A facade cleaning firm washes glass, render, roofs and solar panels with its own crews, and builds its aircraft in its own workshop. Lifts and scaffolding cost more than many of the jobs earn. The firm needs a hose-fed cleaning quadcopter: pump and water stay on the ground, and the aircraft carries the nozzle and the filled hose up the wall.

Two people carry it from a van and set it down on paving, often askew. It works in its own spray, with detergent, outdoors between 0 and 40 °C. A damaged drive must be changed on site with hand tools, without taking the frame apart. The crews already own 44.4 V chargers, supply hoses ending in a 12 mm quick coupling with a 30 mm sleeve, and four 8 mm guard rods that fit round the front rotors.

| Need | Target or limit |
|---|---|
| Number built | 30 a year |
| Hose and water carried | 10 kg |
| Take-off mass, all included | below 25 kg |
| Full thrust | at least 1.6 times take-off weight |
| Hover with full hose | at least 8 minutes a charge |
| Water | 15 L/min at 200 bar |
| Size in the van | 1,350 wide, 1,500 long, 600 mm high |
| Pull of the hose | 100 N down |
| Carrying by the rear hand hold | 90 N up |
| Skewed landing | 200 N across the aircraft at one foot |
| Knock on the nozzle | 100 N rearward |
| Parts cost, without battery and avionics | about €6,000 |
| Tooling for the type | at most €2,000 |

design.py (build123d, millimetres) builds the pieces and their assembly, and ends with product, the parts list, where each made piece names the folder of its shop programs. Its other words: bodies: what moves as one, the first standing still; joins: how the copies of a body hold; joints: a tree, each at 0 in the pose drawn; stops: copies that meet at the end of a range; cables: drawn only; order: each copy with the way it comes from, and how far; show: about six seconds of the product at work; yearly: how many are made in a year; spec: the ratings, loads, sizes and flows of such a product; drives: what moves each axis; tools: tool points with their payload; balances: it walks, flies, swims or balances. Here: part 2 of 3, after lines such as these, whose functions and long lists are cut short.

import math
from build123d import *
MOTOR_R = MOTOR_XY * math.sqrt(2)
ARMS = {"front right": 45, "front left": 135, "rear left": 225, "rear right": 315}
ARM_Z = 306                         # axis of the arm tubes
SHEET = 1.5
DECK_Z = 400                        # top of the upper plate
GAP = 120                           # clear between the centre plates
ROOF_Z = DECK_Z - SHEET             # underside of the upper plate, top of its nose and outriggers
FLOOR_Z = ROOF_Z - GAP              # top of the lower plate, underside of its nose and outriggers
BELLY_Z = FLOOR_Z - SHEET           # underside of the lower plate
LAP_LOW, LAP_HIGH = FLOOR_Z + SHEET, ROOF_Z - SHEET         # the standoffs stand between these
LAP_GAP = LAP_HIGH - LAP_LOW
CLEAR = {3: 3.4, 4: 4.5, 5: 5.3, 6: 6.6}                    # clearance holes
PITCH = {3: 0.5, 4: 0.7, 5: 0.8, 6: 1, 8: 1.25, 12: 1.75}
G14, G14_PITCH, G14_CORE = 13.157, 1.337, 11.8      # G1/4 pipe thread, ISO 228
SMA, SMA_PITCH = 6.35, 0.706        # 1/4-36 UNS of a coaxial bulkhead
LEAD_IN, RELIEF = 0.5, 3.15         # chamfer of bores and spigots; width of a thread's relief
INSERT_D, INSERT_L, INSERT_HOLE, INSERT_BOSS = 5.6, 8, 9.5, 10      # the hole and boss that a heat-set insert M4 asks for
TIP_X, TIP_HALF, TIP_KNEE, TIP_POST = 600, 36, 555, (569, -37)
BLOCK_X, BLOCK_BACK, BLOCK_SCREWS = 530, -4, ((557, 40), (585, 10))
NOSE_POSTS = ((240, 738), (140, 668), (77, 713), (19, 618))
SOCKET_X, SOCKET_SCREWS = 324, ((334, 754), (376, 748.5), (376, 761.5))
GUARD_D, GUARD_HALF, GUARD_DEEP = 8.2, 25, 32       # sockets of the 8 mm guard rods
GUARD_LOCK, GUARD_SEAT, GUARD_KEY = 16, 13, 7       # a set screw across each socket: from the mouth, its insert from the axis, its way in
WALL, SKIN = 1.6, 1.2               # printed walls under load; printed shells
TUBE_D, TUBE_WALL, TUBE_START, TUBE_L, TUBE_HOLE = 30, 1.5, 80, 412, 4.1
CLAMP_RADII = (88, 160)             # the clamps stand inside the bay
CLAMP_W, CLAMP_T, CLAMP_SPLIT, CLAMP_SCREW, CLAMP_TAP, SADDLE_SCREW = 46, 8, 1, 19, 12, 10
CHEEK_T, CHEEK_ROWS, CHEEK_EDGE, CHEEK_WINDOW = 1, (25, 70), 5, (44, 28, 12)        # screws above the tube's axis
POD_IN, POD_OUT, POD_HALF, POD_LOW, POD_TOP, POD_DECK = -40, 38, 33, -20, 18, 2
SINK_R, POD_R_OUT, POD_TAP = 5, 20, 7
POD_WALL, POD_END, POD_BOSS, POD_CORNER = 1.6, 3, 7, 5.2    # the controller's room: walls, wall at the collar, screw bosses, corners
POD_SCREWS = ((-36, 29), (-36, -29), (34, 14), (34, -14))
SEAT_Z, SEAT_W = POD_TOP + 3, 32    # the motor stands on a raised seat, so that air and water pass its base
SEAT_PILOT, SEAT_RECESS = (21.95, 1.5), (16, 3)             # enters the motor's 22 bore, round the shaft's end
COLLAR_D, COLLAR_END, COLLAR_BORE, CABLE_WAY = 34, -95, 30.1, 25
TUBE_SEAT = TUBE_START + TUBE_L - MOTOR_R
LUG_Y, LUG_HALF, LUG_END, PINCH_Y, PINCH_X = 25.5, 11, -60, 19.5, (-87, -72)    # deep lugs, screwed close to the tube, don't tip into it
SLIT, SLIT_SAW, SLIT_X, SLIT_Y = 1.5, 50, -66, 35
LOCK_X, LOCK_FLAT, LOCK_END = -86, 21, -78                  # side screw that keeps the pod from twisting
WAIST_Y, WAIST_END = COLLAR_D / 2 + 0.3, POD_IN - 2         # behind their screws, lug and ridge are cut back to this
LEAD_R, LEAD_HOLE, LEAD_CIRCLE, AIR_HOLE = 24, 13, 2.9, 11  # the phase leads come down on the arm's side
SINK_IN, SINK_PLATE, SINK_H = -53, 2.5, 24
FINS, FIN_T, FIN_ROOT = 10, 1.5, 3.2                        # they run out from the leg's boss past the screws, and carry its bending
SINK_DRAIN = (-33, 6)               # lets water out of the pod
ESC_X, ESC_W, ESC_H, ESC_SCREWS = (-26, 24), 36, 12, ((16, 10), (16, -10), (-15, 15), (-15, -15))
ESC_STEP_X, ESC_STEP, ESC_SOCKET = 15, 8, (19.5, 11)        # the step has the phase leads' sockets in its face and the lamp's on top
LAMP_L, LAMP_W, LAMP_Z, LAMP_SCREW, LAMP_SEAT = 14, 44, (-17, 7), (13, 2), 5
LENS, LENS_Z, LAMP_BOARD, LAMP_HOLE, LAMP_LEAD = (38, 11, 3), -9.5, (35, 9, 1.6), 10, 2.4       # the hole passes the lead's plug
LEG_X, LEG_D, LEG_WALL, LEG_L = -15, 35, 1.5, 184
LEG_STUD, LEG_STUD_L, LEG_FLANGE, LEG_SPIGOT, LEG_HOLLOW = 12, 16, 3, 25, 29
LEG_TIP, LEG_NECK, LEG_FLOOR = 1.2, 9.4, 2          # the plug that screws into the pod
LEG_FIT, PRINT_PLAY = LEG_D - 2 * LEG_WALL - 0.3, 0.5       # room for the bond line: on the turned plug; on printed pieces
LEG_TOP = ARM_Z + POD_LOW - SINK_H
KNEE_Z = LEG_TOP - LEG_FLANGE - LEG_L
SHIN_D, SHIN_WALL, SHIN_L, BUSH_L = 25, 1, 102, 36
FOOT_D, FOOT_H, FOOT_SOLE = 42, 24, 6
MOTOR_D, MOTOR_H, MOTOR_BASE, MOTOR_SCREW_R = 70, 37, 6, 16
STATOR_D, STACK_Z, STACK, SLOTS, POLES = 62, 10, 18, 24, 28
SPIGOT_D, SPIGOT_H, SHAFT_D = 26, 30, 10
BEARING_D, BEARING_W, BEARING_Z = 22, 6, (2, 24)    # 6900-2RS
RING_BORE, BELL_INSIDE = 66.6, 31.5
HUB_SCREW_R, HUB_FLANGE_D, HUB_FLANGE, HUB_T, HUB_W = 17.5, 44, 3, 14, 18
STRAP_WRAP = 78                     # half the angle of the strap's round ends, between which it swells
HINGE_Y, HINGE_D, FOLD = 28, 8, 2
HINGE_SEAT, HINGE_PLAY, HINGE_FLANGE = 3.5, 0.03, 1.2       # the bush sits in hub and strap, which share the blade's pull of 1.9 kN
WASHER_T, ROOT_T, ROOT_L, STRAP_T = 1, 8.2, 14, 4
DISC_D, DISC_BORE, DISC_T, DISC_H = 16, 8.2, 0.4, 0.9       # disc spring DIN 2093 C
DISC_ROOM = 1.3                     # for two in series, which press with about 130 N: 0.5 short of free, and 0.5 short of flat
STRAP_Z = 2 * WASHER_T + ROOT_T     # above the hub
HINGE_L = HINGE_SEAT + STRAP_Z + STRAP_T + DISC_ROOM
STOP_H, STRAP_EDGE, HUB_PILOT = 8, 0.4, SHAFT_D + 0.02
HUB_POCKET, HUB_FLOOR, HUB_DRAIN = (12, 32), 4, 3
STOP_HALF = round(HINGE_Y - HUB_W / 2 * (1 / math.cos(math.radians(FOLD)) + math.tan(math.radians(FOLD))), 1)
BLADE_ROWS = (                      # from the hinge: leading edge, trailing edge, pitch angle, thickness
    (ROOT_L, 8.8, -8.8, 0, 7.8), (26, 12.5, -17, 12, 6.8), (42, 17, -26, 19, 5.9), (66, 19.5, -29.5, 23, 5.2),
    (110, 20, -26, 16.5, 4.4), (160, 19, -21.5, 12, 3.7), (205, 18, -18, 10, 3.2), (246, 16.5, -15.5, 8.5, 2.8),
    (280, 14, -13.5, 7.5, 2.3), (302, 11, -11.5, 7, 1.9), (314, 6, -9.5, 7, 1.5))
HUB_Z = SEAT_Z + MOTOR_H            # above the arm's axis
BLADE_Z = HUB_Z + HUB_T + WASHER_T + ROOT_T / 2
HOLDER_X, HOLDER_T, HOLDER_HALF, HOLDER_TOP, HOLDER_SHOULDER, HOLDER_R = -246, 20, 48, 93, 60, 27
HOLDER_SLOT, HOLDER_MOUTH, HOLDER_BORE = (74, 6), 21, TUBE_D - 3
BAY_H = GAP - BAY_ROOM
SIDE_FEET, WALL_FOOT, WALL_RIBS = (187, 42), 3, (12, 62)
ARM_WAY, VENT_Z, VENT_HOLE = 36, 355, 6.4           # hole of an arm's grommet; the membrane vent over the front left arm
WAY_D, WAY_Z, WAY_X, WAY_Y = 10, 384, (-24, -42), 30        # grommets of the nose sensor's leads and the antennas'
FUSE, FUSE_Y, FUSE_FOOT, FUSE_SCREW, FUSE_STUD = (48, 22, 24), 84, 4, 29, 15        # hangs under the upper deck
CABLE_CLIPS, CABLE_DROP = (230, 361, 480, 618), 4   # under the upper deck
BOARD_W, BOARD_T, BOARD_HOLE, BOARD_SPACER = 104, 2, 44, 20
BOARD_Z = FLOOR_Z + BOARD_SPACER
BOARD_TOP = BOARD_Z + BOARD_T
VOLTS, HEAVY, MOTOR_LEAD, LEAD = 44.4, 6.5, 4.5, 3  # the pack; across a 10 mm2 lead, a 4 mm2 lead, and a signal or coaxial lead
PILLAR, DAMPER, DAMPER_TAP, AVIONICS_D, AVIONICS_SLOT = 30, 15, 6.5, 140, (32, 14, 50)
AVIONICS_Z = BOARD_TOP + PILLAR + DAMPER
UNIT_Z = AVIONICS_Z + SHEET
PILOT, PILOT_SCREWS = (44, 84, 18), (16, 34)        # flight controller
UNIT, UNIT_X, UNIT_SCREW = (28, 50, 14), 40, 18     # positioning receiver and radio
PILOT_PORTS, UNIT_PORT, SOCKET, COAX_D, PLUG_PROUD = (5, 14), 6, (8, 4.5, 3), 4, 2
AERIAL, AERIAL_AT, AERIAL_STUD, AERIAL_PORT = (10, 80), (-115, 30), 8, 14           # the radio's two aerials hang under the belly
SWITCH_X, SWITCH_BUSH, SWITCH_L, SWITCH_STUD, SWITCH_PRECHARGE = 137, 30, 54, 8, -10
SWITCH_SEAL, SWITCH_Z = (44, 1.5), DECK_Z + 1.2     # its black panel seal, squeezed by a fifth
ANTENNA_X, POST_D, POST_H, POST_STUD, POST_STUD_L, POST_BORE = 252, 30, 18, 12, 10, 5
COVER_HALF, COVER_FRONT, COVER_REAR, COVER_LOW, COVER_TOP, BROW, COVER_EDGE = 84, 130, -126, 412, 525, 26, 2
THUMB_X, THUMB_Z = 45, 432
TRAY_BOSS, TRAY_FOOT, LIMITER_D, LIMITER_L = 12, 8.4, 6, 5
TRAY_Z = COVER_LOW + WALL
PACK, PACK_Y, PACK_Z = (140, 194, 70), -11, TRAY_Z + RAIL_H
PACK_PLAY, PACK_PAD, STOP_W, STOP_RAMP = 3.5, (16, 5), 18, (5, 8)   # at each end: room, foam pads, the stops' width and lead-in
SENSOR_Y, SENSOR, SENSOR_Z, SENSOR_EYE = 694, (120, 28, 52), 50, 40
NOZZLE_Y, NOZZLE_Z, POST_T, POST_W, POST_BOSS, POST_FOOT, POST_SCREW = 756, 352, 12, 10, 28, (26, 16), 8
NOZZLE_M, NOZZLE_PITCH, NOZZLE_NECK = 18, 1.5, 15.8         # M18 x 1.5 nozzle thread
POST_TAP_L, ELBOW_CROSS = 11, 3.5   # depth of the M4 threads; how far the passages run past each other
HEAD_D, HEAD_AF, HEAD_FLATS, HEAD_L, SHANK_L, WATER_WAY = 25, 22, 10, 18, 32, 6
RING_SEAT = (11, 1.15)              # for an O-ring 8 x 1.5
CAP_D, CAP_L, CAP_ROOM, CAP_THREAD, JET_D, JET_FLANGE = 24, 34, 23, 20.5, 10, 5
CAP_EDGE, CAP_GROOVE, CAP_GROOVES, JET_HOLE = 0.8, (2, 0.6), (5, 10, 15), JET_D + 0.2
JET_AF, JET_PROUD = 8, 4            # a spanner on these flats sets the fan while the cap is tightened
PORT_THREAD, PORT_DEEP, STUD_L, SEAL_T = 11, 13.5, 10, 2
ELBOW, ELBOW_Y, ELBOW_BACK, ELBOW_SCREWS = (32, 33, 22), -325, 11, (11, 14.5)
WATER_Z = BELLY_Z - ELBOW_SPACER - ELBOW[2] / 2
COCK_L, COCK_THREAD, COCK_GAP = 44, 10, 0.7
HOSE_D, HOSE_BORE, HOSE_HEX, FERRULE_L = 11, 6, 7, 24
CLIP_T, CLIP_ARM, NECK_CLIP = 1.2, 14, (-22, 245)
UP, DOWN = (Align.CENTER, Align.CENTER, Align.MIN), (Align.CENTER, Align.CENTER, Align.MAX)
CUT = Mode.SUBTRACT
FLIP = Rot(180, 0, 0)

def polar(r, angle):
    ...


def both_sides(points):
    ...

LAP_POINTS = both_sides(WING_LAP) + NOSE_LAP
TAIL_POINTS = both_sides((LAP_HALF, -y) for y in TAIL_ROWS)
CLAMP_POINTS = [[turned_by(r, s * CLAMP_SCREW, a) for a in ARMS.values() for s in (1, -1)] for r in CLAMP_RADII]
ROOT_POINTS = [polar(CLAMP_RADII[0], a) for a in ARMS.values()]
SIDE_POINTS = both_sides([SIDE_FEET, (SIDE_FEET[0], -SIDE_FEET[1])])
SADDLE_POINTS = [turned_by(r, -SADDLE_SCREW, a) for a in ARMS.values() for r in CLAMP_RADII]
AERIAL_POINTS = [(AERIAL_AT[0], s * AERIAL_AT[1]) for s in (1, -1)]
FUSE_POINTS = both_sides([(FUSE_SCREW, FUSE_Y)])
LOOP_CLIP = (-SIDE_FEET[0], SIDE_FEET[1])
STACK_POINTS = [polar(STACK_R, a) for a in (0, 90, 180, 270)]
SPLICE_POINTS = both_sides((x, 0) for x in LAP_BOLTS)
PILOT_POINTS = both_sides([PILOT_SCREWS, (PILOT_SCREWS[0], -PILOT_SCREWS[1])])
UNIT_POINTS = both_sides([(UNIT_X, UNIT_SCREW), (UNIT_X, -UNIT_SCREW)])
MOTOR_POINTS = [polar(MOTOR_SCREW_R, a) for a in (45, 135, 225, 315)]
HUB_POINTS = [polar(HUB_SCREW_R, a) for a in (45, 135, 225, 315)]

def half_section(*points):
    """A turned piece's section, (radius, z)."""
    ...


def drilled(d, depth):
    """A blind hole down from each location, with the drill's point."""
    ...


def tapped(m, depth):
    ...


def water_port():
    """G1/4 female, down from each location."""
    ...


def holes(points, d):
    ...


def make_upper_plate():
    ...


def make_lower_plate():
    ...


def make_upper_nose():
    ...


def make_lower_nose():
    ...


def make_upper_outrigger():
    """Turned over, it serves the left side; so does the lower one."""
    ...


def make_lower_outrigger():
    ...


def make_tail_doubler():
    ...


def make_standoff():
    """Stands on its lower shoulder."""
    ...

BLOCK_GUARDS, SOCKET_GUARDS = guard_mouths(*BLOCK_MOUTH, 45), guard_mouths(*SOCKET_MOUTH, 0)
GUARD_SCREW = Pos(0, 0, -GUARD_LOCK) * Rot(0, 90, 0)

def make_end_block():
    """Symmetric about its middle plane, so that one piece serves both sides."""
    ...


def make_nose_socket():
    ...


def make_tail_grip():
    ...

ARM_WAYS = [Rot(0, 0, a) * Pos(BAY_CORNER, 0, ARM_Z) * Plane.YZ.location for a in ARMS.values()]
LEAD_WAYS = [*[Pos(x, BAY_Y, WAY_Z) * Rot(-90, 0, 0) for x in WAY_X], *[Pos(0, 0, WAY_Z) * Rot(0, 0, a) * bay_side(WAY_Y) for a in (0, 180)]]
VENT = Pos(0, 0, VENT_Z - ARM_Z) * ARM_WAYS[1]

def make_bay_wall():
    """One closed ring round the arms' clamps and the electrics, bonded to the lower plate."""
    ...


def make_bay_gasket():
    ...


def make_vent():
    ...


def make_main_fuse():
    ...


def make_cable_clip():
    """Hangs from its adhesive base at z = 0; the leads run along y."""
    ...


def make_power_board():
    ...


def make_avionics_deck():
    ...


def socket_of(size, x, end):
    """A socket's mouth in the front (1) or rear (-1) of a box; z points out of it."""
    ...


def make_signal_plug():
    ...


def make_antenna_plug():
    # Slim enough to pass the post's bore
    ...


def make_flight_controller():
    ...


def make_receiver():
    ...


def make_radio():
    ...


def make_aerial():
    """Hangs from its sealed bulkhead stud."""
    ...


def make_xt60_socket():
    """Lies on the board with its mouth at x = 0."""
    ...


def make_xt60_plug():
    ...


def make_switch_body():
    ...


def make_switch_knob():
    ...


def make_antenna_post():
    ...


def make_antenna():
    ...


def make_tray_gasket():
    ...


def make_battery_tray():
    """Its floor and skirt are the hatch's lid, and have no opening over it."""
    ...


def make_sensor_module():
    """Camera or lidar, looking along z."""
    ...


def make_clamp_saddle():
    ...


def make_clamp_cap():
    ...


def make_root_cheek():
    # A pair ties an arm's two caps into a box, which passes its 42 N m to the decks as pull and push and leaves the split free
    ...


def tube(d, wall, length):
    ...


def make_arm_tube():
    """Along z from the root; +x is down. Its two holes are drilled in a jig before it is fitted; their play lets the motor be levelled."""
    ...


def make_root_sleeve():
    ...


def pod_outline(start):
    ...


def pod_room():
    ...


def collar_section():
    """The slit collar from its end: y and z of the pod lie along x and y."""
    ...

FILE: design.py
def make_motor_mount():
    with BuildPart() as mount:
        with BuildSketch(Plane.XY.offset(POD_LOW)):
            add(pod_outline(POD_IN))
        extrude(amount=POD_TOP - POD_LOW)
        with BuildSketch(Plane.XY.offset(POD_TOP)):
            RectangleRounded(SEAT_W, SEAT_W, 4)
        extrude(amount=SEAT_Z - POD_TOP)
        with Locations((0, 0, SEAT_Z)):
            Cylinder(SEAT_PILOT[0] / 2, SEAT_PILOT[1], align=UP)
        chamfer(mount.edges().group_by(Axis.Z)[-1], 0.3)
        with Locations((0, 0, SEAT_Z + SEAT_PILOT[1])):
            Cylinder(SEAT_RECESS[0] / 2, SEAT_RECESS[1], align=DOWN, mode=CUT)
        with BuildSketch(Plane.YZ.offset(COLLAR_END)):
            add(collar_section())
        extrude(amount=POD_IN - COLLAR_END)
        with BuildSketch():
            for side, start in ((1, LUG_END), (-1, LOCK_END)):
                with Locations(((start + WAIST_END) / 2, side * (WAIST_Y + COLLAR_D / 2))):
                    RectangleRounded(WAIST_END - start, COLLAR_D, 5)
        extrude(amount=COLLAR_D / 2, both=True, mode=CUT)
        with BuildSketch(Plane.XY.offset(POD_LOW)):
            add(pod_room())
        extrude(amount=POD_TOP - POD_DECK - POD_LOW, mode=CUT)
        with Locations(Pos(COLLAR_END, 0) * Rot(0, -90, 0)):
            Cylinder(COLLAR_BORE / 2, TUBE_SEAT - COLLAR_END, align=DOWN, mode=CUT)
            Cylinder(CABLE_WAY / 2, -COLLAR_END, align=DOWN, mode=CUT)
            Cone(COLLAR_BORE / 2, COLLAR_BORE / 2 + LEAD_IN, LEAD_IN, align=DOWN, mode=CUT)
        with BuildSketch():
            with Locations((SLIT_X + SLIT_SAW / 2, SLIT_Y)):
                SlotOverall(2 * SLIT_SAW, SLIT_SAW, align=(Align.MAX, Align.CENTER))
        extrude(amount=SLIT / 2, both=True, mode=CUT)
        with Locations(*[(x, PINCH_Y) for x in PINCH_X]):
            Cylinder(CLEAR[4] / 2, 2 * LUG_HALF, align=UP, mode=CUT)
            Cylinder(2, 2 * LUG_HALF, align=DOWN, mode=CUT)
        with BuildSketch(Plane.XY.offset(POD_TOP)):
            with Locations(*MOTOR_POINTS):
                Circle(CLEAR[4] / 2)
            with Locations((-LEAD_R, 0)):
                Circle(LEAD_HOLE / 2)
        extrude(amount=SEAT_Z - POD_TOP, both=True, mode=CUT)
        with Locations(*[Pos(x, y, POD_LOW) * FLIP for x, y in POD_SCREWS]):
            tapped(3, POD_TAP)
        with Locations(Pos(LOCK_X, 0) * Rot(90, 0, 0)):
            Cylinder(2, COLLAR_D, align=UP, mode=CUT)
        with Locations(*[Pos(POD_OUT, s * LAMP_SCREW[0], LAMP_SCREW[1]) * Rot(0, 90, 0) for s in (1, -1)]):
            Cylinder(1.5, 10, align=DOWN, mode=CUT)
        with Locations(Pos(POD_OUT, 0, LENS_Z) * Rot(0, 90, 0)):
            Cylinder(LAMP_HOLE / 2, 8, align=DOWN, mode=CUT)
    return mount.part


def fin_plan():
    """What stands below the heat sink's plate; the fins meet in the leg's boss."""
    with BuildSketch() as plan:
        with Locations((LEG_X, 0)), PolarLocations(0, FINS // 2, angular_range=180):
            Rectangle(4 * POD_HALF, FIN_T)
        fillet(plan.vertices().sort_by_distance((LEG_X, 0))[:FINS], FIN_ROOT)
        add(pod_outline(SINK_IN), mode=Mode.INTERSECT)
    return plan.sketch


def make_heat_sink():
    """Closes the pod from below, with its top at z = 0."""
    with BuildPart() as sink:
        extrude(pod_outline(SINK_IN), amount=SINK_PLATE, dir=(0, 0, -1))
        extrude(fin_plan(), amount=SINK_H, dir=(0, 0, -1))
        with Locations((LEG_X, 0)):
            Hole(LEG_STUD / 2)
        with Locations(*POD_SCREWS, *ESC_SCREWS, SINK_DRAIN):
            Hole(CLEAR[3] / 2)
    return sink.part


def make_speed_controller():
    with BuildPart() as esc:
        with Locations((sum(ESC_X) / 2, 0)):
            Box(ESC_X[1] - ESC_X[0], ESC_W, ESC_H + ESC_STEP, align=UP)
        chamfer(esc.edges().filter_by(Axis.Z), 1)
        with Locations((ESC_STEP_X, 0, ESC_H)):
            Box(ESC_STEP_X - ESC_X[0], ESC_W, ESC_STEP, align=(Align.MAX, Align.CENTER, Align.MIN), mode=CUT)
        with Locations(Pos(*ESC_SOCKET, ESC_H + ESC_STEP) * Rot(0, 0, 90)):
            Box(*SOCKET, align=DOWN, mode=CUT)
        with Locations(*ESC_SCREWS):
            Cylinder(1.5, 6.5, align=UP, mode=CUT)
    return esc.part


def make_lamp_housing():
    """On the pod's outer face: y and z of the pod lie along x and y."""
    with BuildPart() as lamp:
        with BuildSketch():
            with Locations((0, sum(LAMP_Z) / 2)):
                RectangleRounded(LAMP_W, LAMP_Z[1] - LAMP_Z[0], 3)
        extrude(amount=LAMP_L)
        chamfer(lamp.edges().group_by(Axis.Z)[-1], 0.6)
        with Locations((0, LENS_Z, LAMP_L)):
            Box(LENS[0] + PRINT_PLAY, LENS[1] + PRINT_PLAY, LENS[2] - 1, align=DOWN, mode=CUT)
            Box(LAMP_BOARD[0] + 0.6, LAMP_BOARD[1] + 0.6, LAMP_L - LAMP_SEAT, align=DOWN, mode=CUT)
            Cylinder(4, LAMP_L - 2, align=DOWN, mode=CUT)  # behind the solder joints
        with Locations((0, LENS_Z)):
            Cylinder((LAMP_HOLE - PRINT_PLAY) / 2, POD_WALL, align=DOWN)  # shuts the pod's hole; the lead is potted in it
            Hole((LAMP_LEAD + PRINT_PLAY) / 2)
        with Locations(*[(s * LAMP_SCREW[0], LAMP_SCREW[1], LAMP_L) for s in (1, -1)]):
            CounterBoreHole(CLEAR[3] / 2, 3.1, LAMP_L - LAMP_SEAT)
    return lamp.part


def make_lamp_board():
    with BuildPart() as board:
        Box(*LAMP_BOARD, align=UP)
    return board.part


def make_lamp_lens():
    with BuildPart() as lens:
        with BuildSketch():
            RectangleRounded(*LENS[:2], 1)
        extrude(amount=LENS[2])
    return lens.part


# ---- Leg
def make_leg_plug():
    end = -LEG_FLANGE - LEG_SPIGOT
    with BuildPart() as plug:
        revolve(half_section((0, LEG_STUD_L), (LEG_STUD / 2 - LEG_TIP, LEG_STUD_L), (LEG_STUD / 2, LEG_STUD_L - LEG_TIP), (LEG_STUD / 2, RELIEF),
                             (LEG_NECK / 2, RELIEF), (LEG_NECK / 2, 0), (LEG_D / 2, 0), (LEG_D / 2, -LEG_FLANGE), (LEG_FIT / 2, -LEG_FLANGE),
                             (LEG_FIT / 2, end + LEAD_IN), (LEG_FIT / 2 - LEAD_IN, end), (0, end)), Axis.Z)
        with Locations((0, 0, end)):
            Cylinder(LEG_HOLLOW / 2, LEG_SPIGOT - LEG_FLOOR, align=UP, mode=CUT)
    return plug.part


def make_leg_tube():
    return tube(LEG_D, LEG_WALL, LEG_L)


def make_shin():
    return tube(SHIN_D, SHIN_WALL, SHIN_L)


def make_leg_bush():
    bore, fit, stop = (SHIN_D + PRINT_PLAY) / 2, (LEG_D - PRINT_PLAY) / 2 - LEG_WALL, FOOT_SOLE + SHIN_L - KNEE_Z
    with BuildPart() as bush:
        revolve(half_section((bore + 0.5, -LEG_FLANGE), (LEG_D / 2 - 1, -LEG_FLANGE), (LEG_D / 2, 1 - LEG_FLANGE), (LEG_D / 2, 0), (fit, 0),
                             (fit, BUSH_L - 0.5), (fit - 0.5, BUSH_L), (bore - 3, BUSH_L), (bore - 3, stop), (bore, stop),
                             (bore, 0.5 - LEG_FLANGE)), Axis.Z)
    return bush.part


def make_foot():
    with BuildPart() as foot:
        revolve(half_section((0, 0), (FOOT_D / 2 - 2, 0), (FOOT_D / 2, 2), (FOOT_D / 2, 8), (SHIN_D / 2 + 3, 14), (SHIN_D / 2 + 2, FOOT_H),
                             (SHIN_D / 2 - 0.2, FOOT_H), (SHIN_D / 2 - 0.2, FOOT_SOLE), (0, FOOT_SOLE)), Axis.Z)
    return foot.part


# ---- Motor
def make_motor_base():
    with BuildPart() as base:
        Cylinder(MOTOR_D / 2 - 2, MOTOR_BASE, align=UP)
        chamfer(base.edges().group_by(Axis.Z)[0], 1.5)
        Cylinder(SPIGOT_D / 2, SPIGOT_H, align=UP)
        Hole(BEARING_D / 2 - 1.5)
        Cylinder(BEARING_D / 2, BEARING_Z[0] + BEARING_W, align=UP, mode=CUT)
        with Locations((0, 0, BEARING_Z[1])):
            Cylinder(BEARING_D / 2, BEARING_W, align=UP, mode=CUT)
        with Locations(*MOTOR_POINTS):
            Hole(2)
        with PolarLocations(LEAD_R, 4):
            Hole(AIR_HOLE / 2)  # air, drains and the leads
    return base.part


def make_motor_stator():
    with BuildPart() as stator:
        with BuildSketch(Plane.XY.offset(STACK_Z)):
            Circle(STATOR_D / 2)
            Circle(STATOR_D / 2 - 1.2, mode=CUT)
            with PolarLocations(STATOR_D / 2, SLOTS, 180 / SLOTS):
                Rectangle(4, 1.6, mode=CUT)
            with PolarLocations(24.5, SLOTS):
                Rectangle(11.5, 2.6)
            Circle(19.5)
            Circle(SPIGOT_D / 2, mode=CUT)
        extrude(amount=STACK)
    return stator.part


def make_motor_winding():
    with BuildPart() as winding:
        with PolarLocations(24.7, SLOTS), Locations((0, 0, STACK_Z + STACK / 2)):
            Box(9.4, 5, STACK + 5)
            Box(9.4, 2.7, STACK + 0.1, mode=CUT)
        revolve(half_section((19, STACK_Z - 3), (22, STACK_Z - 3), (22, STACK_Z - 1), (19, STACK_Z - 1)), Axis.Z)  # the coils' links
    return winding.part


def make_motor_bell():
    with BuildPart() as bell:
        revolve(half_section((SHAFT_D / 2, MOTOR_H), (HUB_FLANGE_D / 2, MOTOR_H), (MOTOR_D / 2 - 1.5, MOTOR_H - 2.5), (MOTOR_D / 2, MOTOR_H - 4),
                             (MOTOR_D / 2, MOTOR_BASE + 1), (RING_BORE / 2, MOTOR_BASE + 1), (RING_BORE / 2, BELL_INSIDE), (6.8, BELL_INSIDE),
                             (6.8, SPIGOT_H), (SHAFT_D / 2, SPIGOT_H)), Axis.Z)
        with Locations(*HUB_POINTS):
            Hole(1.5)
        with PolarLocations(28, 2):
            Hole(2)  # balancing holes
    return bell.part


def make_motor_magnets():
    with BuildPart() as magnets:
        with BuildSketch(Plane.XY.offset(STACK_Z)):
            Circle(RING_BORE / 2)
            Circle(STATOR_D / 2 + 0.3, mode=CUT)
            with PolarLocations(STATOR_D / 2, POLES):
                Rectangle(3.6, 1.2, mode=CUT)
        extrude(amount=STACK)
    return magnets.part


def make_motor_shaft():
    """With its circlip, and the pilot for the hub."""
    with BuildPart() as shaft:
        revolve(half_section((0, 0.2), (SHAFT_D / 2, 0.2), (SHAFT_D / 2, 1), (6.5, 1), (6.5, BEARING_Z[0]), (SHAFT_D / 2, BEARING_Z[0]),
                             (SHAFT_D / 2, MOTOR_H + 3.5), (SHAFT_D / 2 - 0.5, MOTOR_H + 4), (0, MOTOR_H + 4)), Axis.Z)
    return shaft.part


def make_bearing_outer():
    return ring(14, BEARING_D, BEARING_W)


def make_bearing_inner():
    return ring(SHAFT_D, 13.8, BEARING_W)


# ---- Propeller
def make_hub():
    with BuildPart() as hub:
        with BuildSketch() as plan:
            Circle(HUB_FLANGE_D / 2)
            SlotCenterToCenter(2 * HINGE_Y, HUB_W, rotation=90)
            fillet(plan.vertices().filter_by(lambda v: abs(v.X) < HUB_W and abs(v.Y) < HUB_FLANGE_D / 2), 5.5)
        extrude(amount=HUB_FLANGE)
        with BuildSketch():
            SlotCenterToCenter(2 * HINGE_Y, HUB_W, rotation=90)
        extrude(amount=HUB_T)
        Box(HUB_W, 2 * STOP_HALF, HUB_T + STOP_H, align=UP)  # the folded blades stop against it
        with BuildSketch(Plane.XY.offset(HUB_FLOOR)):
            RectangleRounded(*HUB_POCKET, 5.2)
        extrude(amount=HUB_T + STOP_H, mode=CUT)
        Hole(HUB_PILOT / 2)
        with Locations(Pos(0, 0, HUB_FLOOR + HUB_DRAIN / 2 + 0.5) * Rot(0, 90, 0)):
            Hole(HUB_DRAIN / 2)
        with Locations(*HUB_POINTS):
            Hole(CLEAR[3] / 2)
        with Locations((0, HINGE_Y, HUB_T), (0, -HINGE_Y, HUB_T)):
            CounterBoreHole(2.5, HINGE_D / 2, HINGE_SEAT)
    return hub.part


def make_hub_strap():
    with BuildPart() as strap:
        with BuildSketch():
            with BuildLine():
                ends = [CenterArc((0, s * HINGE_Y), HUB_W / 2, 90 * s - STRAP_WRAP, 2 * STRAP_WRAP) for s in (1, -1)]
                for a, b in (ends, ends[::-1]):
                    TangentArc(a @ 1, b @ 0, tangent=a % 1)
            make_face()
            holes([(0, HINGE_Y), (0, -HINGE_Y)], HINGE_D)
        extrude(amount=STRAP_T)
        chamfer(strap.faces().sort_by(Axis.Z)[-1].outer_wire().edges(), STRAP_EDGE)
    return strap.part


def make_hinge_bush():
    """The screw clamps it on the floor of its seat, so its length alone sets the springs."""
    r, bore, top = (HINGE_D - HINGE_PLAY) / 2, CLEAR[5] / 2, HINGE_L + HINGE_FLANGE
    with BuildPart() as bush:
        revolve(half_section((bore, 0), (r - 0.2, 0), (r, 0.2), (r, HINGE_L), (DISC_D / 2, HINGE_L), (DISC_D / 2, top), (bore, top)), Axis.Z)
    return bush.part


def make_disc_spring():
    """Unloaded, with its outer edge on z = 0."""
    with BuildPart() as disc:
        revolve(half_section((DISC_D / 2, 0), (DISC_D / 2, DISC_T), (DISC_BORE / 2, DISC_H), (DISC_BORE / 2, DISC_H - DISC_T)), Axis.Z)
    return disc.part


def aerofoil(x, lead, trail, pitch, thick):
    """The blade's section at x: an ellipse at the root, cambered and full at the leading edge further out."""
    blend = min((x - ROOT_L) / 30, 1)
    points = []
    for k in range(17):
        c, s = polar(1, k * 22.5)
        y = trail + (lead - trail) * (1 + c) / 2
        camber = 0.025 * (lead - trail) * blend * s * s
        points.append((x, y, thick / 2 * s * (1 + 0.4 * blend * c) + camber + y * math.tan(math.radians(pitch))))
    return Wire([Edge.make_spline(side, parameters=list(range(9))) for side in (points[:9], points[8:])])


def make_blade_anticlockwise():
    with BuildPart() as blade:
        with BuildSketch():
            Circle(HUB_W / 2)
            Rectangle(ROOT_L, HUB_W, align=(Align.MIN, Align.CENTER))
            Circle(HINGE_D / 2 + HINGE_PLAY, mode=CUT)
        extrude(amount=ROOT_T / 2, both=True)
        add(Solid.make_loft([aerofoil(*row) for row in BLADE_ROWS]))
    return blade.part


def make_blade_clockwise():
    with BuildPart() as blade:
        add(make_blade_anticlockwise())
        mirror(about=Plane.XZ, mode=Mode.REPLACE)
    return blade.part


def make_blade_holder():
    """Clips over the arm, whose axis is z, and slides along it onto the blades' tips."""
    with BuildPart() as holder:
        with BuildSketch() as face:
            Polygon((HOLDER_R, -HOLDER_R), (HOLDER_R, HOLDER_R), (HOLDER_HALF, HOLDER_SHOULDER), (HOLDER_HALF, HOLDER_TOP), (-HOLDER_HALF, HOLDER_TOP),
                    (-HOLDER_HALF, HOLDER_SHOULDER), (-HOLDER_R, HOLDER_R), (-HOLDER_R, -HOLDER_R), align=None)
            fillet(face.vertices().group_by(Axis.Y)[0], 12)
            fillet(face.vertices().filter_by(lambda v: v.Y > 0), 4)
            Circle(HOLDER_BORE / 2, mode=CUT)
            Rectangle(HOLDER_MOUTH, HOLDER_HALF, align=(Align.CENTER, Align.MAX), mode=CUT)
            with Locations((0, BLADE_Z + 0.5)):
                SlotOverall(*HOLDER_SLOT, mode=CUT)
        extrude(amount=HOLDER_T)
    return holder.part


# ---- Water
def make_nozzle_post():
    """Lies in XY with the nozzle along z."""
    low, high = LAP_LOW - NOZZLE_Z, LAP_HIGH - NOZZLE_Z
    with BuildPart() as post:
        with BuildSketch() as face:
            with Locations((0, low)):
                Rectangle(POST_W, LAP_GAP, align=(Align.CENTER, Align.MIN))
                Rectangle(*POST_FOOT, align=(Align.CENTER, Align.MIN))
            Circle(POST_BOSS / 2)
            fillet(face.vertices().filter_by(lambda v: abs(abs(v.X) - POST_W / 2) < 0.01 and low < v.Y < high), 5.5)
            Circle(NOZZLE_M / 2, mode=CUT)
        extrude(amount=POST_T / 2, both=True)
        with Locations(Pos(0, high) * Rot(-90, 0, 0), *[Pos(s * POST_SCREW, low) * Rot(90, 0, 0) for s in (1, -1)]):
            tapped(4, POST_TAP_L)
    return post.part


def make_nozzle_holder():
    """Its head bears on the post at z = 0 and takes the hose."""
    r = NOZZLE_M / 2
    with BuildPart() as holder:
        revolve(half_section((WATER_WAY / 2, -HEAD_L), (HEAD_D / 2 - LEAD_IN, -HEAD_L), (HEAD_D / 2, LEAD_IN - HEAD_L), (HEAD_D / 2, 0),
                             (NOZZLE_NECK / 2, 0), (NOZZLE_NECK / 2, RELIEF), (r, RELIEF), (r, SHANK_L - 1), (r - 1, SHANK_L),
                             (RING_SEAT[0] / 2, SHANK_L), (RING_SEAT[0] / 2, SHANK_L - RING_SEAT[1]), (WATER_WAY / 2, SHANK_L - RING_SEAT[1])), Axis.Z)
        with Locations(Pos(0, 0, -HEAD_L) * FLIP):
            water_port()
        with Locations(*[(s * (HEAD_AF / 2 + 2), 0, -HEAD_L) for s in (1, -1)]):
            Box(4, HEAD_D, HEAD_FLATS, align=UP, mode=CUT)  # spanner flats
    return holder.part


def make_nozzle_cap():
    with BuildPart() as cap:
        Cylinder(CAP_D / 2, CAP_L, align=UP)
        chamfer(cap.edges().filter_by(GeomType.CIRCLE), CAP_EDGE)
        with BuildSketch(Plane.XZ):
            with Locations(*[(CAP_D / 2 - CAP_GROOVE[1], z) for z in CAP_GROOVES]):
                Rectangle(1, CAP_GROOVE[0], align=(Align.MIN, Align.MIN))
        revolve(axis=Axis.Z, mode=CUT)
        Cylinder(NOZZLE_M / 2, CAP_THREAD, align=UP, mode=CUT)
        Cylinder((NOZZLE_M - NOZZLE_PITCH) / 2, CAP_ROOM, align=UP, mode=CUT)
        Hole(JET_HOLE / 2)
    return cap.part


def make_jet():
    tip = JET_FLANGE + CAP_L - CAP_ROOM + JET_PROUD
    with BuildPart() as jet:
        revolve(half_section((2.5, 0), (8, 0), (8, JET_FLANGE), (JET_D / 2, JET_FLANGE), (JET_D / 2, tip), (0.7, tip), (0.7, tip - 3), (2.5, tip - 5)), Axis.Z)
        with Locations(Pos(0, 0, tip) * Rot(45, 0, 0)):
            Box(JET_D + 1, 2, 2, mode=CUT)  # the vee that spreads the fan
        with Locations((0, 0, tip)), GridLocations(0, JET_AF + JET_D, 1, 2):
            Box(JET_D, JET_D, JET_PROUD, align=DOWN, mode=CUT)
    return jet.part


def make_inlet_elbow():
    """The passages meet at the origin; the hose leaves to -x, the cock stands on +y."""
    w, d, h = ELBOW
    with BuildPart() as elbow:
        with BuildSketch():
            with Locations((0, d / 2 - ELBOW_BACK)):
                RectangleRounded(w, d, 1)
        extrude(amount=h / 2, both=True)
        for mouth, length in ((Pos(-w / 2, 0) * Rot(0, -90, 0), w / 2), (Pos(0, d - ELBOW_BACK) * Rot(-90, 0, 0), d - ELBOW_BACK)):
            with Locations(mouth):
                water_port()
                drilled(WATER_WAY, length + ELBOW_CROSS)
        with Locations(*[(x, y, h / 2) for x, y in both_sides([ELBOW_SCREWS])]):
            tapped(4, POST_TAP_L)
    return elbow.part


def make_cock_body():
    """Along x: a G1/4 stud at -x, a G1/4 port at +x; the ball is at the origin."""
    end = COCK_L / 2
    with BuildPart() as body:
        with BuildSketch(Plane.YZ.offset(end)):
            RegularPolygon(11, 6, major_radius=False)
        extrude(amount=STUD_L - COCK_L)
        Cylinder(5, 16, align=UP)
        with Locations(Rot(0, 90, 0)):
            with Locations((0, 0, -end)):
                Cylinder(G14 / 2, STUD_L, align=UP)
            with Locations((0, 0, end)):
                Cylinder(G14 / 2, COCK_THREAD, align=DOWN, mode=CUT)
            Hole(WATER_WAY / 2)
        Sphere(5.75, mode=CUT)
        Cylinder(2.6, 16, align=UP, mode=CUT)
    return body.part


def make_cock_handle():
    with BuildPart() as handle:
        Sphere(5.6)
        Cylinder(2.5, 17, align=UP)
        with Locations(Rot(0, 90, 0)):
            Cylinder(WATER_WAY / 2, 12, mode=CUT)
        with BuildSketch(Plane.XY.offset(16.3)):
            Circle(5)
            SlotOverall(30, 6)
        extrude(amount=9)
        fillet(handle.edges().group_by(Axis.Z)[-1], 0.8)
    return handle.part


def fitting(bore):
    """G1/4 stud down from z = 0, under a hexagon of 19."""
    with BuildPart() as piece:
        with BuildSketch():
            RegularPolygon(9.5, 6, major_radius=False)
        extrude(amount=HOSE_HEX)
        Cylinder(G14 / 2, STUD_L, align=DOWN)
        Hole(bore / 2)
    return piece.part


def make_inlet_plug():
    # The supply hose's quick coupling swivels on it
    with BuildPart() as plug:
        add(fitting(WATER_WAY))
        revolve(half_section((3, HOSE_HEX), (6, HOSE_HEX), (6, 14), (4.8, 15), (4.8, 18), (6, 19), (6, 26), (5, 27), (3, 27)), Axis.Z)
    return plug.part


def make_hose_end():
    top = HOSE_HEX + FERRULE_L
    with BuildPart() as end:
        add(fitting(4.5))
        revolve(half_section((2.25, HOSE_HEX), (7.5, HOSE_HEX), (7.5, top), (HOSE_D / 2, top), (HOSE_D / 2, HOSE_HEX + 2), (HOSE_BORE / 2, HOSE_HEX + 2),
                             (HOSE_BORE / 2, top), (2.25, top)), Axis.Z)
    return end.part


HOLDER_Y = NOZZLE_Y - POST_T / 2
CLIP_Z = BELLY_Z - CLIP_T - HOSE_D / 2
LOOP_AT = Vector(*LOOP_CLIP, CLIP_Z) + Vector(*polar(CLIP_ARM, -45))    # the hose passes this clip at 45 degrees
NECK_X = NECK_CLIP[0] + CLIP_ARM

# From the elbow round the rear left bay, under the neck, and up through the nose's rear opening
HOSE_PATH = [(-ELBOW[0] / 2 - SEAL_T - HOSE_HEX - 2, ELBOW_Y, WATER_Z), (LOOP_AT.X - 28, ELBOW_Y, WATER_Z),
             tuple(LOOP_AT - Vector(28, 28)), (NECK_X, LOOP_AT.Y + NECK_X - LOOP_AT.X, CLIP_Z), (NECK_X, 275, CLIP_Z), (17, 345, 258), (21, 440, 248),
             (0, 538, 242), (0, 650, NOZZLE_Z), (0, HOLDER_Y - HEAD_L - SEAL_T - HOSE_HEX - 2, NOZZLE_Z)]
HOSE_BENDS = (148, 60, 70, 60, 200, 200, 80, 100)


def make_hose():
    with BuildPart() as hose:
        with BuildLine() as path:
            FilletPolyline(*HOSE_PATH, radius=HOSE_BENDS)
        with BuildSketch(Plane(HOSE_PATH[0], z_dir=(-1, 0, 0))):
            Circle(HOSE_D / 2)
            Circle(HOSE_BORE / 2, mode=CUT)
        sweep(path=path.wire())
    return hose.part


def make_hose_clip():
    """The screw stands at the origin; the hose runs along y, at -x."""
    r = HOSE_D / 2
    with BuildPart() as clip:
        with BuildSketch(Plane.XZ):
            with Locations((-CLIP_ARM, r + CLIP_T)):
                Circle(r + CLIP_T)
            with Locations((-CLIP_ARM, 0)):
                Rectangle(CLIP_ARM + 5, 2 * CLIP_T, align=(Align.MIN, Align.MIN))
            with Locations((-CLIP_ARM, r + CLIP_T)):
                Circle(r, mode=CUT)
        extrude(amount=5, both=True)
        Hole(2.2)
    return clip.part


def make_seal_ring():
    return ring(16.2, 20.6, SEAL_T)


def make_seal_lip():
    with BuildPart() as lip:
        revolve(half_section((6.87, 0.6), (7.2, -0.3), (7.5, -0.3), (8.09, 0), (8.09, SEAL_T), (7.5, SEAL_T + 0.3), (7.2, SEAL_T + 0.3),
                             (6.87, SEAL_T - 0.6)), Axis.Z)
    return lip.part


def make_o_ring():
    with BuildPart() as seal:
        Torus(4.75, 0.75)
    return seal.part


def make_hose_eye():
    with BuildPart() as eye:
        revolve(half_section((0, -13), (2.4, -13), (3, -12.4), (3, 0), (10, 0), (10, 2.7), (2.2, 6), (0, 6)), Axis.Z)
        with Locations(Pos(0, 0, 18) * Rot(90, 0, 0)):
            Torus(14, 4)
    return eye.part


# ---- Standard parts
def ring(bore, outside, thick):
    with BuildPart() as piece:
        with BuildSketch():
            Circle(outside / 2)
            Circle(bore / 2, mode=CUT)
        extrude(amount=thick)
    return piece.part


def hex_socket(top, across, deep):
    with BuildSketch(Plane.XY.offset(top - deep)) as socket:
        RegularPolygon(across / 2, 6, major_radius=False)
    return socket.sketch


def button_screw(m, length):
    head, high, key = {3: (5.7, 1.65, 2), 4: (7.6, 2.2, 2.5), 5: (9.5, 2.75, 3)}[m]
    with BuildPart() as screw:
        with BuildSketch(Plane.XZ):
            with BuildLine():
                Polyline((0.22 * head, high), (0, high), (0, -length), (0.38 * m, -length), (m / 2, 0.12 * m - length), (m / 2, 0), (head / 2, 0), (head / 2, 0.15 * high))
                RadiusArc((head / 2, 0.15 * high), (0.22 * head, high), -0.6 * head)
            make_face()
        revolve(axis=Axis.Z)
        extrude(hex_socket(high, key, 0.6 * high), amount=high, mode=CUT)
    return screw.part


def cap_screw(m, length):
    head, key = {3: (5.5, 2.5), 4: (7, 3)}[m]
    with BuildPart() as screw:
        revolve(half_section((0, m), (0, -length), (0.38 * m, -length), (m / 2, 0.12 * m - length), (m / 2, 0), (head / 2, 0), (head / 2, 0.9 * m),
                             (0.45 * head, m)), Axis.Z)
        extrude(hex_socket(m, key, 0.55 * m), amount=m, mode=CUT)
    return screw.part


def make_tapping_screw():
    with BuildPart() as screw:
        revolve(half_section((0, 2.4), (0, -9.5), (0.3, -9.5), (1.45, -7.2), (1.45, 0), (2.75, 0), (2.75, 1.4), (1.8, 2.4)), Axis.Z)
        with Locations((0, 0, 2.4)):
            Box(2.8, 0.7, 2.4, mode=CUT)
            Box(0.7, 2.8, 2.4, mode=CUT)
    return screw.part


def make_set_screw():
    """Its nylon tip ends at z = 0."""
    with BuildPart() as screw:
        revolve(half_section((0, 0), (1, 0), (1, 1), (1.6, 1), (2, 1.4), (2, 8), (0, 8)), Axis.Z)
        extrude(hex_socket(8, 2, 2.5), amount=2.5, mode=CUT)
    return screw.part


def make_thumb_screw():
    with BuildPart() as screw:
        revolve(half_section((0, 9.5), (0, -8), (1.5, -8), (2, -7.5), (2, 0), (4, 0), (4, 6), (7.6, 6), (8, 6.4), (8, 9.1), (7.6, 9.5)), Axis.Z)
    return screw.part


def nut(m, across, high, collar=0):
    with BuildPart() as piece:
        with BuildSketch():
            RegularPolygon(across / 2, 6, major_radius=False)
        extrude(amount=high)
        if collar:
            Cylinder(0.47 * across, high + collar, align=UP)
        Hole(m / 2)
    return piece.part


def make_insert():
    # Its knurl of 6.3 melts into the hole's wall, and is drawn as a plain band
    r = INSERT_D / 2
    with BuildPart() as insert:
        revolve(half_section((2, 0), (2, -INSERT_L), (r - 0.05, -INSERT_L), (r - 0.05, 1.5 - INSERT_L), (r + 0.04, 1.5 - INSERT_L), (r + 0.04, 0)), Axis.Z)
    return insert.part


def hexagon_post(length):
    """7 across flats, with turned ends that cut the hexagon's corners."""
    with BuildPart() as post:
        Cylinder(4.13, length, align=UP)
        chamfer(post.edges().filter_by(GeomType.CIRCLE), 0.56)
        with BuildSketch():
            RegularPolygon(3.5, 6, major_radius=False, rotation=30)
        extrude(amount=length, mode=Mode.INTERSECT)
    return post.part


def make_board_spacer():
    with BuildPart() as spacer:
        add(hexagon_post(BOARD_SPACER))
        Hole(2)
    return spacer.part


def make_pillar():
    undercut = 1.5 * PITCH[4]
    with BuildPart() as pillar:
        add(hexagon_post(PILLAR))
        with Locations((0, 0, PILLAR)):
            Cylinder(2, 8, align=DOWN, mode=CUT)
        Cylinder(2 - 0.65 * PITCH[4], undercut, align=DOWN)
        with Locations((0, 0, -undercut)):
            Cylinder(2, 8 - undercut, align=DOWN)
        chamfer(pillar.edges().group_by(Axis.Z)[0], 0.6 * PITCH[4])
    return pillar.part


def make_damper_stud():
    with BuildPart() as plate:
        Cylinder(DAMPER / 2 - 0.3, 1.5, align=UP)
        Cylinder(2, 6, align=DOWN)
    return plate.part


def make_damper_rubber():
    with BuildPart() as rubber:
        revolve(half_section((0, 1.5), (DAMPER / 2, 1.5), (DAMPER / 2, DAMPER - 1.5), (3.1, DAMPER - 1.5), (3.1, DAMPER - DAMPER_TAP - 1),
                             (0, DAMPER - DAMPER_TAP - 1)), Axis.Z)
    return rubber.part


def make_damper_nut():
    with BuildPart() as plate:
        revolve(half_section((0, DAMPER - DAMPER_TAP - 1), (3.1, DAMPER - DAMPER_TAP - 1), (3.1, DAMPER - 1.5), (DAMPER / 2 - 0.3, DAMPER - 1.5),
                             (DAMPER / 2 - 0.3, DAMPER), (2, DAMPER), (2, DAMPER - DAMPER_TAP), (0, DAMPER - DAMPER_TAP)), Axis.Z)
    return plate.part


def grommet(hole, bore):
    """In the bay's wall, whose outer face is at z = 0."""
    r, lip = hole / 2, hole / 2 + 2
    with BuildPart() as piece:
        revolve(half_section((bore / 2, 3), (lip - 1.5, 3), (lip, 1.5), (lip, 0), (r, 0), (r, -SKIN), (lip, -SKIN), (lip - 1, -SKIN - 1.5), (bore / 2, -SKIN - 1.5)), Axis.Z)
    return piece.part


def make_lead_bush():
    """Seals the three phase leads in the pod's deck."""
    r = LEAD_HOLE / 2
    with BuildPart() as bush:
        revolve(half_section((0, -1.5), (r + 1.5, -1.5), (r + 1.5, 0), (r + 0.35, 0), (r + 0.35, POD_DECK + 0.5), (r - 0.5, POD_DECK + 1.5), (0, POD_DECK + 1.5)), Axis.Z)
        with PolarLocations(LEAD_CIRCLE, 3):
            Hole(MOTOR_LEAD / 2)
    return bush.part


# ---- Places
def at(points, z):
    return [Pos(x, y, z) for x, y in points]


def under(points, z):
    return [Pos(x, y, z) * FLIP for x, y in points]


def each(frames, places):
    return [f * p for f in frames for p in places]


ROOTS = [Pos(0, 0, ARM_Z) * Rot(0, 0, a) for a in ARMS.values()]
PODS = each(ROOTS, [Pos(MOTOR_R, 0)])
MOTORS = each(PODS, [Pos(0, 0, SEAT_Z)])
HUBS = each(PODS, [Pos(0, 0, HUB_Z)])
LEGS = each(PODS, [Pos(LEG_X, 0, -ARM_Z)])
HINGES = each(HUBS, at([(0, HINGE_Y), (0, -HINGE_Y)], HUB_T))
BLADES = [h * Pos(0, 0, WASHER_T + ROOT_T / 2) * Rot(0, 0, 180 + FOLD * (-1) ** k) for k, h in enumerate(HINGES)]
OUTWARD, INWARD = Plane.YZ.location, Rot(0, 0, 180) * Plane.YZ.location
FORWARD = Rot(0, 0, 180) * Rot(90, 0, 0)
CLAMPS = each(ROOTS, [Pos(r, 0) * INWARD for r in CLAMP_RADII])
CHEEKS = each(ROOTS, [Pos(0, y) * Rot(90, 0, 0) for y in (CLAMP_W / 2 + CHEEK_T, -CLAMP_W / 2)])
CHEEK_SCREWS = each(ROOTS, [Pos(r, s * (CLAMP_W / 2 + CHEEK_T), z) * Rot(-90 * s, 0, 0) for s in (1, -1) for r in CLAMP_RADII for z in CHEEK_ROWS])
LAMPS = each(PODS, [Pos(POD_OUT, 0) * OUTWARD])
HOLDERS = each(PODS, [Pos(HOLDER_X + HOLDER_T / 2, 0) * INWARD])
BLOCKS = each([Pos(0, 0, FLOOR_Z + GAP / 2)], [Rot(0, 0, 0), Rot(0, 180, 0)])
GUARD_SCREWS = each(each(BLOCKS, BLOCK_GUARDS) + each(BLOCKS, SOCKET_GUARDS), [GUARD_SCREW])
WINGS = [Pos(0, 0, -SHEET), Rot(0, 180, 0)]
BLOCK_POINTS = both_sides(BLOCK_SCREWS + SOCKET_SCREWS)
INNER_POSTS, OUTER_POSTS = LAP_POINTS + TAIL_POINTS, both_sides([*NOSE_POSTS, TIP_POST])
DISC_Z = STRAP_Z + STRAP_T + DISC_ROOM / 2          # where the two springs of a hinge meet
XT60S = [Rot(0, 0, a) * Pos(BOARD_W / 2, 0, BOARD_TOP) for a in ARMS.values()]
UNITS = {"Flight controller-1": (0, PILOT), "Positioning receiver-1": (UNIT_X, UNIT), "Radio-1": (-UNIT_X, UNIT)}
SOCKETS = {                         # the box, the place across it, front or rear
    "power": ("Flight controller-1", PILOT_PORTS[0], -1), "throttle": ("Flight controller-1", -PILOT_PORTS[0], -1),
    "to receiver": ("Flight controller-1", PILOT_PORTS[1], 1), "to radio": ("Flight controller-1", -PILOT_PORTS[1], 1),
    "receiver": ("Positioning receiver-1", -UNIT_PORT, 1), "radio": ("Radio-1", UNIT_PORT, 1), "radio supply": ("Radio-1", UNIT_PORT, -1),
    "camera": ("Radio-1", -UNIT_PORT, 1), "lidar": ("Radio-1", -UNIT_PORT, -1)}
COAX = {"right antenna": ("Positioning receiver-1", UNIT_PORT, 1), "left antenna": ("Positioning receiver-1", UNIT_PORT, -1)}
PLUGS = {name: Pos(UNITS[box][0], 0, UNIT_Z) * socket_of(UNITS[box][1], x, end) for name, (box, x, end) in {**SOCKETS, **COAX}.items()}
AERIAL_PLUGS = at([(-UNIT_X, AERIAL_PORT), (-UNIT_X, -AERIAL_PORT)], UNIT_Z + UNIT[2])
LAMP_PLUG = Pos(*ESC_SOCKET, POD_LOW + ESC_H + ESC_STEP) * Rot(0, 0, 90)
SWITCH = Pos(SWITCH_X, 0, SWITCH_Z)
ANTENNAS = both_sides([(ANTENNA_X, 0)])
SENSOR_AT = Pos(0, SENSOR_Y, ROOF_Z)
SENSOR_BACK = SENSOR_AT * Pos(0, -SENSOR[1] / 2, SENSOR_Z)
EYES = each([SENSOR_BACK], [Pos(x, 0) * FORWARD for x in (SENSOR_EYE, -SENSOR_EYE)])
PACK_PADS = [Pos(x, PACK_Y + s * (PACK[1] / 2 + PACK_PLAY), TRAY_Z + PACK_PAD[0]) * Rot(90 * s, 0, 0) for s in (1, -1) for x in (THUMB_X, -THUMB_X)]
NOZZLE = Pos(0, HOLDER_Y, NOZZLE_Z) * FORWARD
ELBOW_AT = Pos(0, ELBOW_Y, WATER_Z)
COCK_Y = ELBOW_Y + ELBOW[1] - ELBOW_BACK + COCK_GAP - STUD_L + COCK_L / 2
COCK = Pos(0, COCK_Y, WATER_Z) * Rot(0, 0, 90) * FLIP
PORTS = [ELBOW_AT * Pos(-ELBOW[0] / 2, 0) * INWARD, NOZZLE * Pos(0, 0, -HEAD_L) * FLIP, Pos(0, COCK_Y + COCK_L / 2, WATER_Z) * FORWARD]
CLIPS = [Pos(*LOOP_CLIP, BELLY_Z) * Rot(0, 0, 135) * FLIP, Pos(*NECK_CLIP, BELLY_Z) * Rot(0, 0, 180) * FLIP]
PLAIN_FEET = [p for p in SIDE_POINTS if p != LOOP_CLIP]
THUMBS = [Pos(x, COVER_REAR, THUMB_Z) * Rot(90, 0, 0) for x in (THUMB_X, -THUMB_X)]

if __name__ == "__main__":
    m4x6, m4x8, m4x10, m4x12, m4x14, m4x16, m4x20, m4x30, m4x40 = (button_screw(4, length) for length in (6, 8, 10, 12, 14, 16, 20, 30, 40))
    m3x6, m3x8, m3x10 = button_screw(3, 6), cap_screw(3, 8), cap_screw(3, 10)
    lock_nut, insert, washer = nut(4, 7, 3.2, 1.8), make_insert(), ring(DISC_BORE, HUB_W, WASHER_T)
    signal_plug, coaxial_plug, disc_spring = make_signal_plug(), make_antenna_plug(), make_disc_spring()
    module = make_sensor_module()

    def copies(places, piece):
        return [place * piece for place in places]

    assembly = Compound(children=[
        Pos(0, 0, BELLY_Z) * make_lower_plate(),  # Lower plate-1
        Pos(0, 0, FLOOR_Z) * make_lower_nose(),  # Lower nose-1
        *copies(each([Pos(0, 0, LAP_LOW)], WINGS), make_lower_outrigger()),  # Lower outrigger
        Pos(0, 0, ROOF_Z) * make_upper_plate(),  # Upper plate-1
        Pos(0, 0, LAP_HIGH) * make_upper_nose(),  # Upper nose-1
        *copies(each([Pos(0, 0, ROOF_Z)], WINGS), make_upper_outrigger()),  # Upper outrigger
        *copies([Pos(0, 0, FLOOR_Z), Pos(0, 0, LAP_HIGH)], make_tail_doubler()),  # Tail doubler
        *copies(at(INNER_POSTS + OUTER_POSTS, LAP_LOW), make_standoff()),  # Standoff
        *copies(BLOCKS, make_end_block()),  # End block
        *copies(BLOCKS, make_nose_socket()),  # Nose socket
        *copies(at(BLOCK_POINTS, LAP_HIGH), insert),  # Upper insert
        *copies(under(BLOCK_POINTS, LAP_LOW), insert),  # Lower insert
        *copies(each(GUARD_SCREWS, [Pos(0, 0, GUARD_SEAT)]), insert),  # Guard insert
        *copies(each(GUARD_SCREWS, [Pos(0, 0, GUARD_D / 2)]), make_set_screw()),  # Guard screw
        Pos(0, 0, ROOF_Z + SHEET / 2) * make_tail_grip(),  # Tail grip-1
        *copies(at(INNER_POSTS + CLAMP_POINTS[1], DECK_Z) + at(OUTER_POSTS + BLOCK_POINTS + [(0, NOZZLE_Y)], ROOF_Z), m4x10),  # Deck screw
        *copies(under(INNER_POSTS, BELLY_Z) + under(OUTER_POSTS + BLOCK_POINTS + both_sides([(POST_SCREW, NOZZLE_Y)]), FLOOR_Z), m4x10),  # Belly screw
        *copies(at(SPLICE_POINTS, LAP_LOW), m4x10),  # Splice screw
        *copies(under(SPLICE_POINTS, BELLY_Z), lock_nut),  # Splice nut
        Pos(0, 0, FLOOR_Z) * make_bay_wall(),  # Bay wall-1
        Pos(0, 0, FLOOR_Z + BAY_H) * make_bay_gasket(),  # Bay gasket-1
        *copies(ARM_WAYS, grommet(ARM_WAY, TUBE_D - 0.5)),  # Arm grommet
        *copies(LEAD_WAYS, grommet(WAY_D, LEAD)),  # Lead grommet
        VENT * make_vent(),  # Vent-1
        *copies(at(PLAIN_FEET, FLOOR_Z + WALL_FOOT), m4x12),  # Wall screw
        *copies(under(PLAIN_FEET, BELLY_Z), lock_nut),  # Wall nut
        Pos(0, FUSE_Y, ROOF_Z) * FLIP * make_main_fuse(),  # Main fuse-1
        *copies(under(FUSE_POINTS, ROOF_Z - FUSE_FOOT), m4x12),  # Fuse screw
        *copies(at(FUSE_POINTS, DECK_Z), lock_nut),  # Fuse nut
        *copies(at([(0, y) for y in CABLE_CLIPS], LAP_HIGH), make_cable_clip()),  # Cable clip
        *copies(CLAMPS, make_clamp_saddle()),  # Clamp saddle
        *copies(under(SADDLE_POINTS, BELLY_Z), m3x6),  # Saddle screw
        *copies(CLAMPS, make_clamp_cap()),  # Clamp cap
        *copies(under(CLAMP_POINTS[0] + CLAMP_POINTS[1], BELLY_Z), m4x40),  # Clamp screw
        *copies(CHEEKS, make_root_cheek()),  # Root cheek
        *copies(CHEEK_SCREWS, m3x6),  # Cheek screw
        *copies(under(ROOT_POINTS, BELLY_Z), m4x20),  # Root screw
        *copies(each(ROOTS, [Pos(TUBE_START, 0) * Rot(0, 90, 0)]), make_arm_tube()),  # Arm tube
        *copies(each(ROOTS, [Pos(TUBE_START, 0) * Rot(0, 90, 0)]), make_root_sleeve()),  # Root sleeve
        *copies(PODS, make_motor_mount()),  # Motor mount
        *copies(each(PODS, [Pos(-LEAD_R, 0, POD_TOP - POD_DECK)]), make_lead_bush()),  # Lead bush
        *copies(each(PODS, at([(x, PINCH_Y) for x in PINCH_X], LUG_HALF)), cap_screw(4, 20)),  # Pinch screw
        *copies(each(PODS, [Pos(LOCK_X, -LOCK_FLAT) * Rot(90, 0, 0)]), m4x8),  # Lock screw
        *copies(each(PODS, [Pos(0, 0, POD_LOW)]), make_heat_sink()),  # Heat sink
        *copies(each(PODS, under(POD_SCREWS, POD_LOW - SINK_PLATE)), m3x8),  # Sink screw
        *copies(each(PODS, [Pos(0, 0, POD_LOW)]), make_speed_controller()),  # Speed controller
        *copies(each(PODS, under(ESC_SCREWS, POD_LOW - SINK_PLATE)), m3x8),  # Controller screw
        *copies(each(PODS, [LAMP_PLUG]), signal_plug),  # Lamp plug
        *copies(LAMPS, make_lamp_housing()),  # Lamp housing
        *copies(each(LAMPS, [Pos(0, LENS_Z, LAMP_SEAT)]), make_lamp_board()),  # Lamp board
        *copies(each(LAMPS, [Pos(0, LENS_Z, LAMP_L + 1 - LENS[2])]), make_lamp_lens()),  # Lamp lens
        *copies(each(LAMPS, at(both_sides([LAMP_SCREW]), LAMP_SEAT)), m3x10),  # Lamp screw
        *copies(each(LEGS, [Pos(0, 0, LEG_TOP)]), make_leg_plug()),  # Leg plug
        *copies(each(LEGS, [Pos(0, 0, KNEE_Z)]), make_leg_tube()),  # Leg tube
        *copies(each(LEGS, [Pos(0, 0, KNEE_Z)]), make_leg_bush()),  # Leg bush
        *copies(each(LEGS, [Pos(0, 0, FOOT_SOLE)]), make_shin()),  # Shin
        *copies(LEGS, make_foot()),  # Foot
        *copies(MOTORS, make_motor_base()),  # Motor base
        *copies(MOTORS, make_motor_stator()),  # Motor stator
        *copies(MOTORS, make_motor_winding()),  # Motor winding
        *copies(MOTORS, make_motor_bell()),  # Motor bell
        *copies(MOTORS, make_motor_magnets()),  # Motor magnets
        *copies(MOTORS, make_motor_shaft()),  # Motor shaft
        *copies(each(MOTORS, [Pos(0, 0, z) for z in BEARING_Z]), make_bearing_outer()),  # Motor bearing outer ring
        *copies(each(MOTORS, [Pos(0, 0, z) for z in BEARING_Z]), make_bearing_inner()),  # Motor bearing inner ring
        *copies(each(PODS, under(MOTOR_POINTS, POD_TOP - POD_DECK)), cap_screw(4, 10)),  # Motor screw
        *copies(HUBS, make_hub()),  # Hub
        *copies(each(HUBS, at(HUB_POINTS, HUB_FLANGE)), m3x8),  # Hub screw
        *copies(each(HUBS, [Pos(0, 0, HUB_T + STRAP_Z)]), make_hub_strap()),  # Hub strap
        *copies(each(HINGES, [Pos(0, 0, -HINGE_SEAT)]), make_hinge_bush()),  # Hinge bush
        *copies(each(HINGES, [Pos(0, 0, HINGE_L + HINGE_FLANGE - HINGE_SEAT)]), button_screw(5, 30)),  # Blade screw
        *copies(HINGES, washer),  # Lower blade washer
        *copies(each(HINGES, [Pos(0, 0, WASHER_T + ROOT_T)]), washer),  # Upper blade washer
        *copies(each(HINGES, [Pos(0, 0, DISC_Z - DISC_H)]), disc_spring),  # Lower disc spring
        *copies(each(HINGES, [Pos(0, 0, DISC_Z + DISC_H) * FLIP]), disc_spring),  # Upper disc spring
        *copies(BLADES[0:2] + BLADES[4:6], make_blade_anticlockwise()),  # Anticlockwise blade
        *copies(BLADES[2:4] + BLADES[6:8], make_blade_clockwise()),  # Clockwise blade
        *copies(HOLDERS, make_blade_holder()),  # Blade holder
        *copies(at(STACK_POINTS, FLOOR_Z), make_board_spacer()),  # Board spacer
        *copies(under(STACK_POINTS, BELLY_Z), m4x8),  # Spacer screw
        Pos(0, 0, BOARD_Z) * Rot(0, 0, 45) * make_power_board(),  # Power board-1
        *copies(XT60S, make_xt60_socket()),  # Motor socket
        *copies(XT60S, make_xt60_plug()),  # Motor plug
        *copies(at(STACK_POINTS, BOARD_TOP), make_pillar()),  # Pillar
        *copies(at(STACK_POINTS, AVIONICS_Z - DAMPER), make_damper_stud()),  # Damper stud
        *copies(at(STACK_POINTS, AVIONICS_Z - DAMPER), make_damper_rubber()),  # Damper rubber
        *copies(at(STACK_POINTS, AVIONICS_Z - DAMPER), make_damper_nut()),  # Damper nut
        Pos(0, 0, AVIONICS_Z) * make_avionics_deck(),  # Avionics deck-1
        *copies(at(STACK_POINTS, UNIT_Z), m4x6),  # Damper screw
        Pos(0, 0, UNIT_Z) * make_flight_controller(),  # Flight controller-1
        Pos(UNIT_X, 0, UNIT_Z) * make_receiver(),  # Positioning receiver-1
        Pos(-UNIT_X, 0, UNIT_Z) * make_radio(),  # Radio-1
        *copies(under(PILOT_POINTS + UNIT_POINTS, AVIONICS_Z), m3x6),  # Avionics screw
        *copies([PLUGS[name] for name in SOCKETS], signal_plug),  # Signal plug
        *copies([PLUGS[name] for name in COAX], coaxial_plug),  # Antenna plug
        *copies(AERIAL_PLUGS, coaxial_plug),  # Aerial plug
        *copies(at(AERIAL_POINTS, BELLY_Z), make_aerial()),  # Aerial
        *copies(at(AERIAL_POINTS, FLOOR_Z), nut(SMA, 8, 2)),  # Aerial nut
        SWITCH * make_switch_body(),  # Main switch-1
        SWITCH * make_switch_knob(),  # Switch knob-1
        Pos(SWITCH_X, 0, DECK_Z) * ring(SWITCH_BUSH, *SWITCH_SEAL),  # Switch seal-1
        Pos(SWITCH_X, 0, ROOF_Z) * FLIP * nut(SWITCH_BUSH, 36, 5),  # Switch nut-1
        *copies(at(ANTENNAS, DECK_Z), make_antenna_post()),  # Antenna post
        *copies(under(ANTENNAS, ROOF_Z), nut(POST_STUD, 17, 5)),  # Post nut
        *copies(at(ANTENNAS, DECK_Z + POST_H), make_antenna()),  # Antenna
        Pos(0, 0, DECK_Z) * make_battery_tray(),  # Battery tray-1
        Pos(0, 0, DECK_Z) * make_tray_gasket(),  # Tray gasket-1
        *copies(at(CLAMP_POINTS[0], DECK_Z), ring(4.3, LIMITER_D, LIMITER_L)),  # Tray sleeve
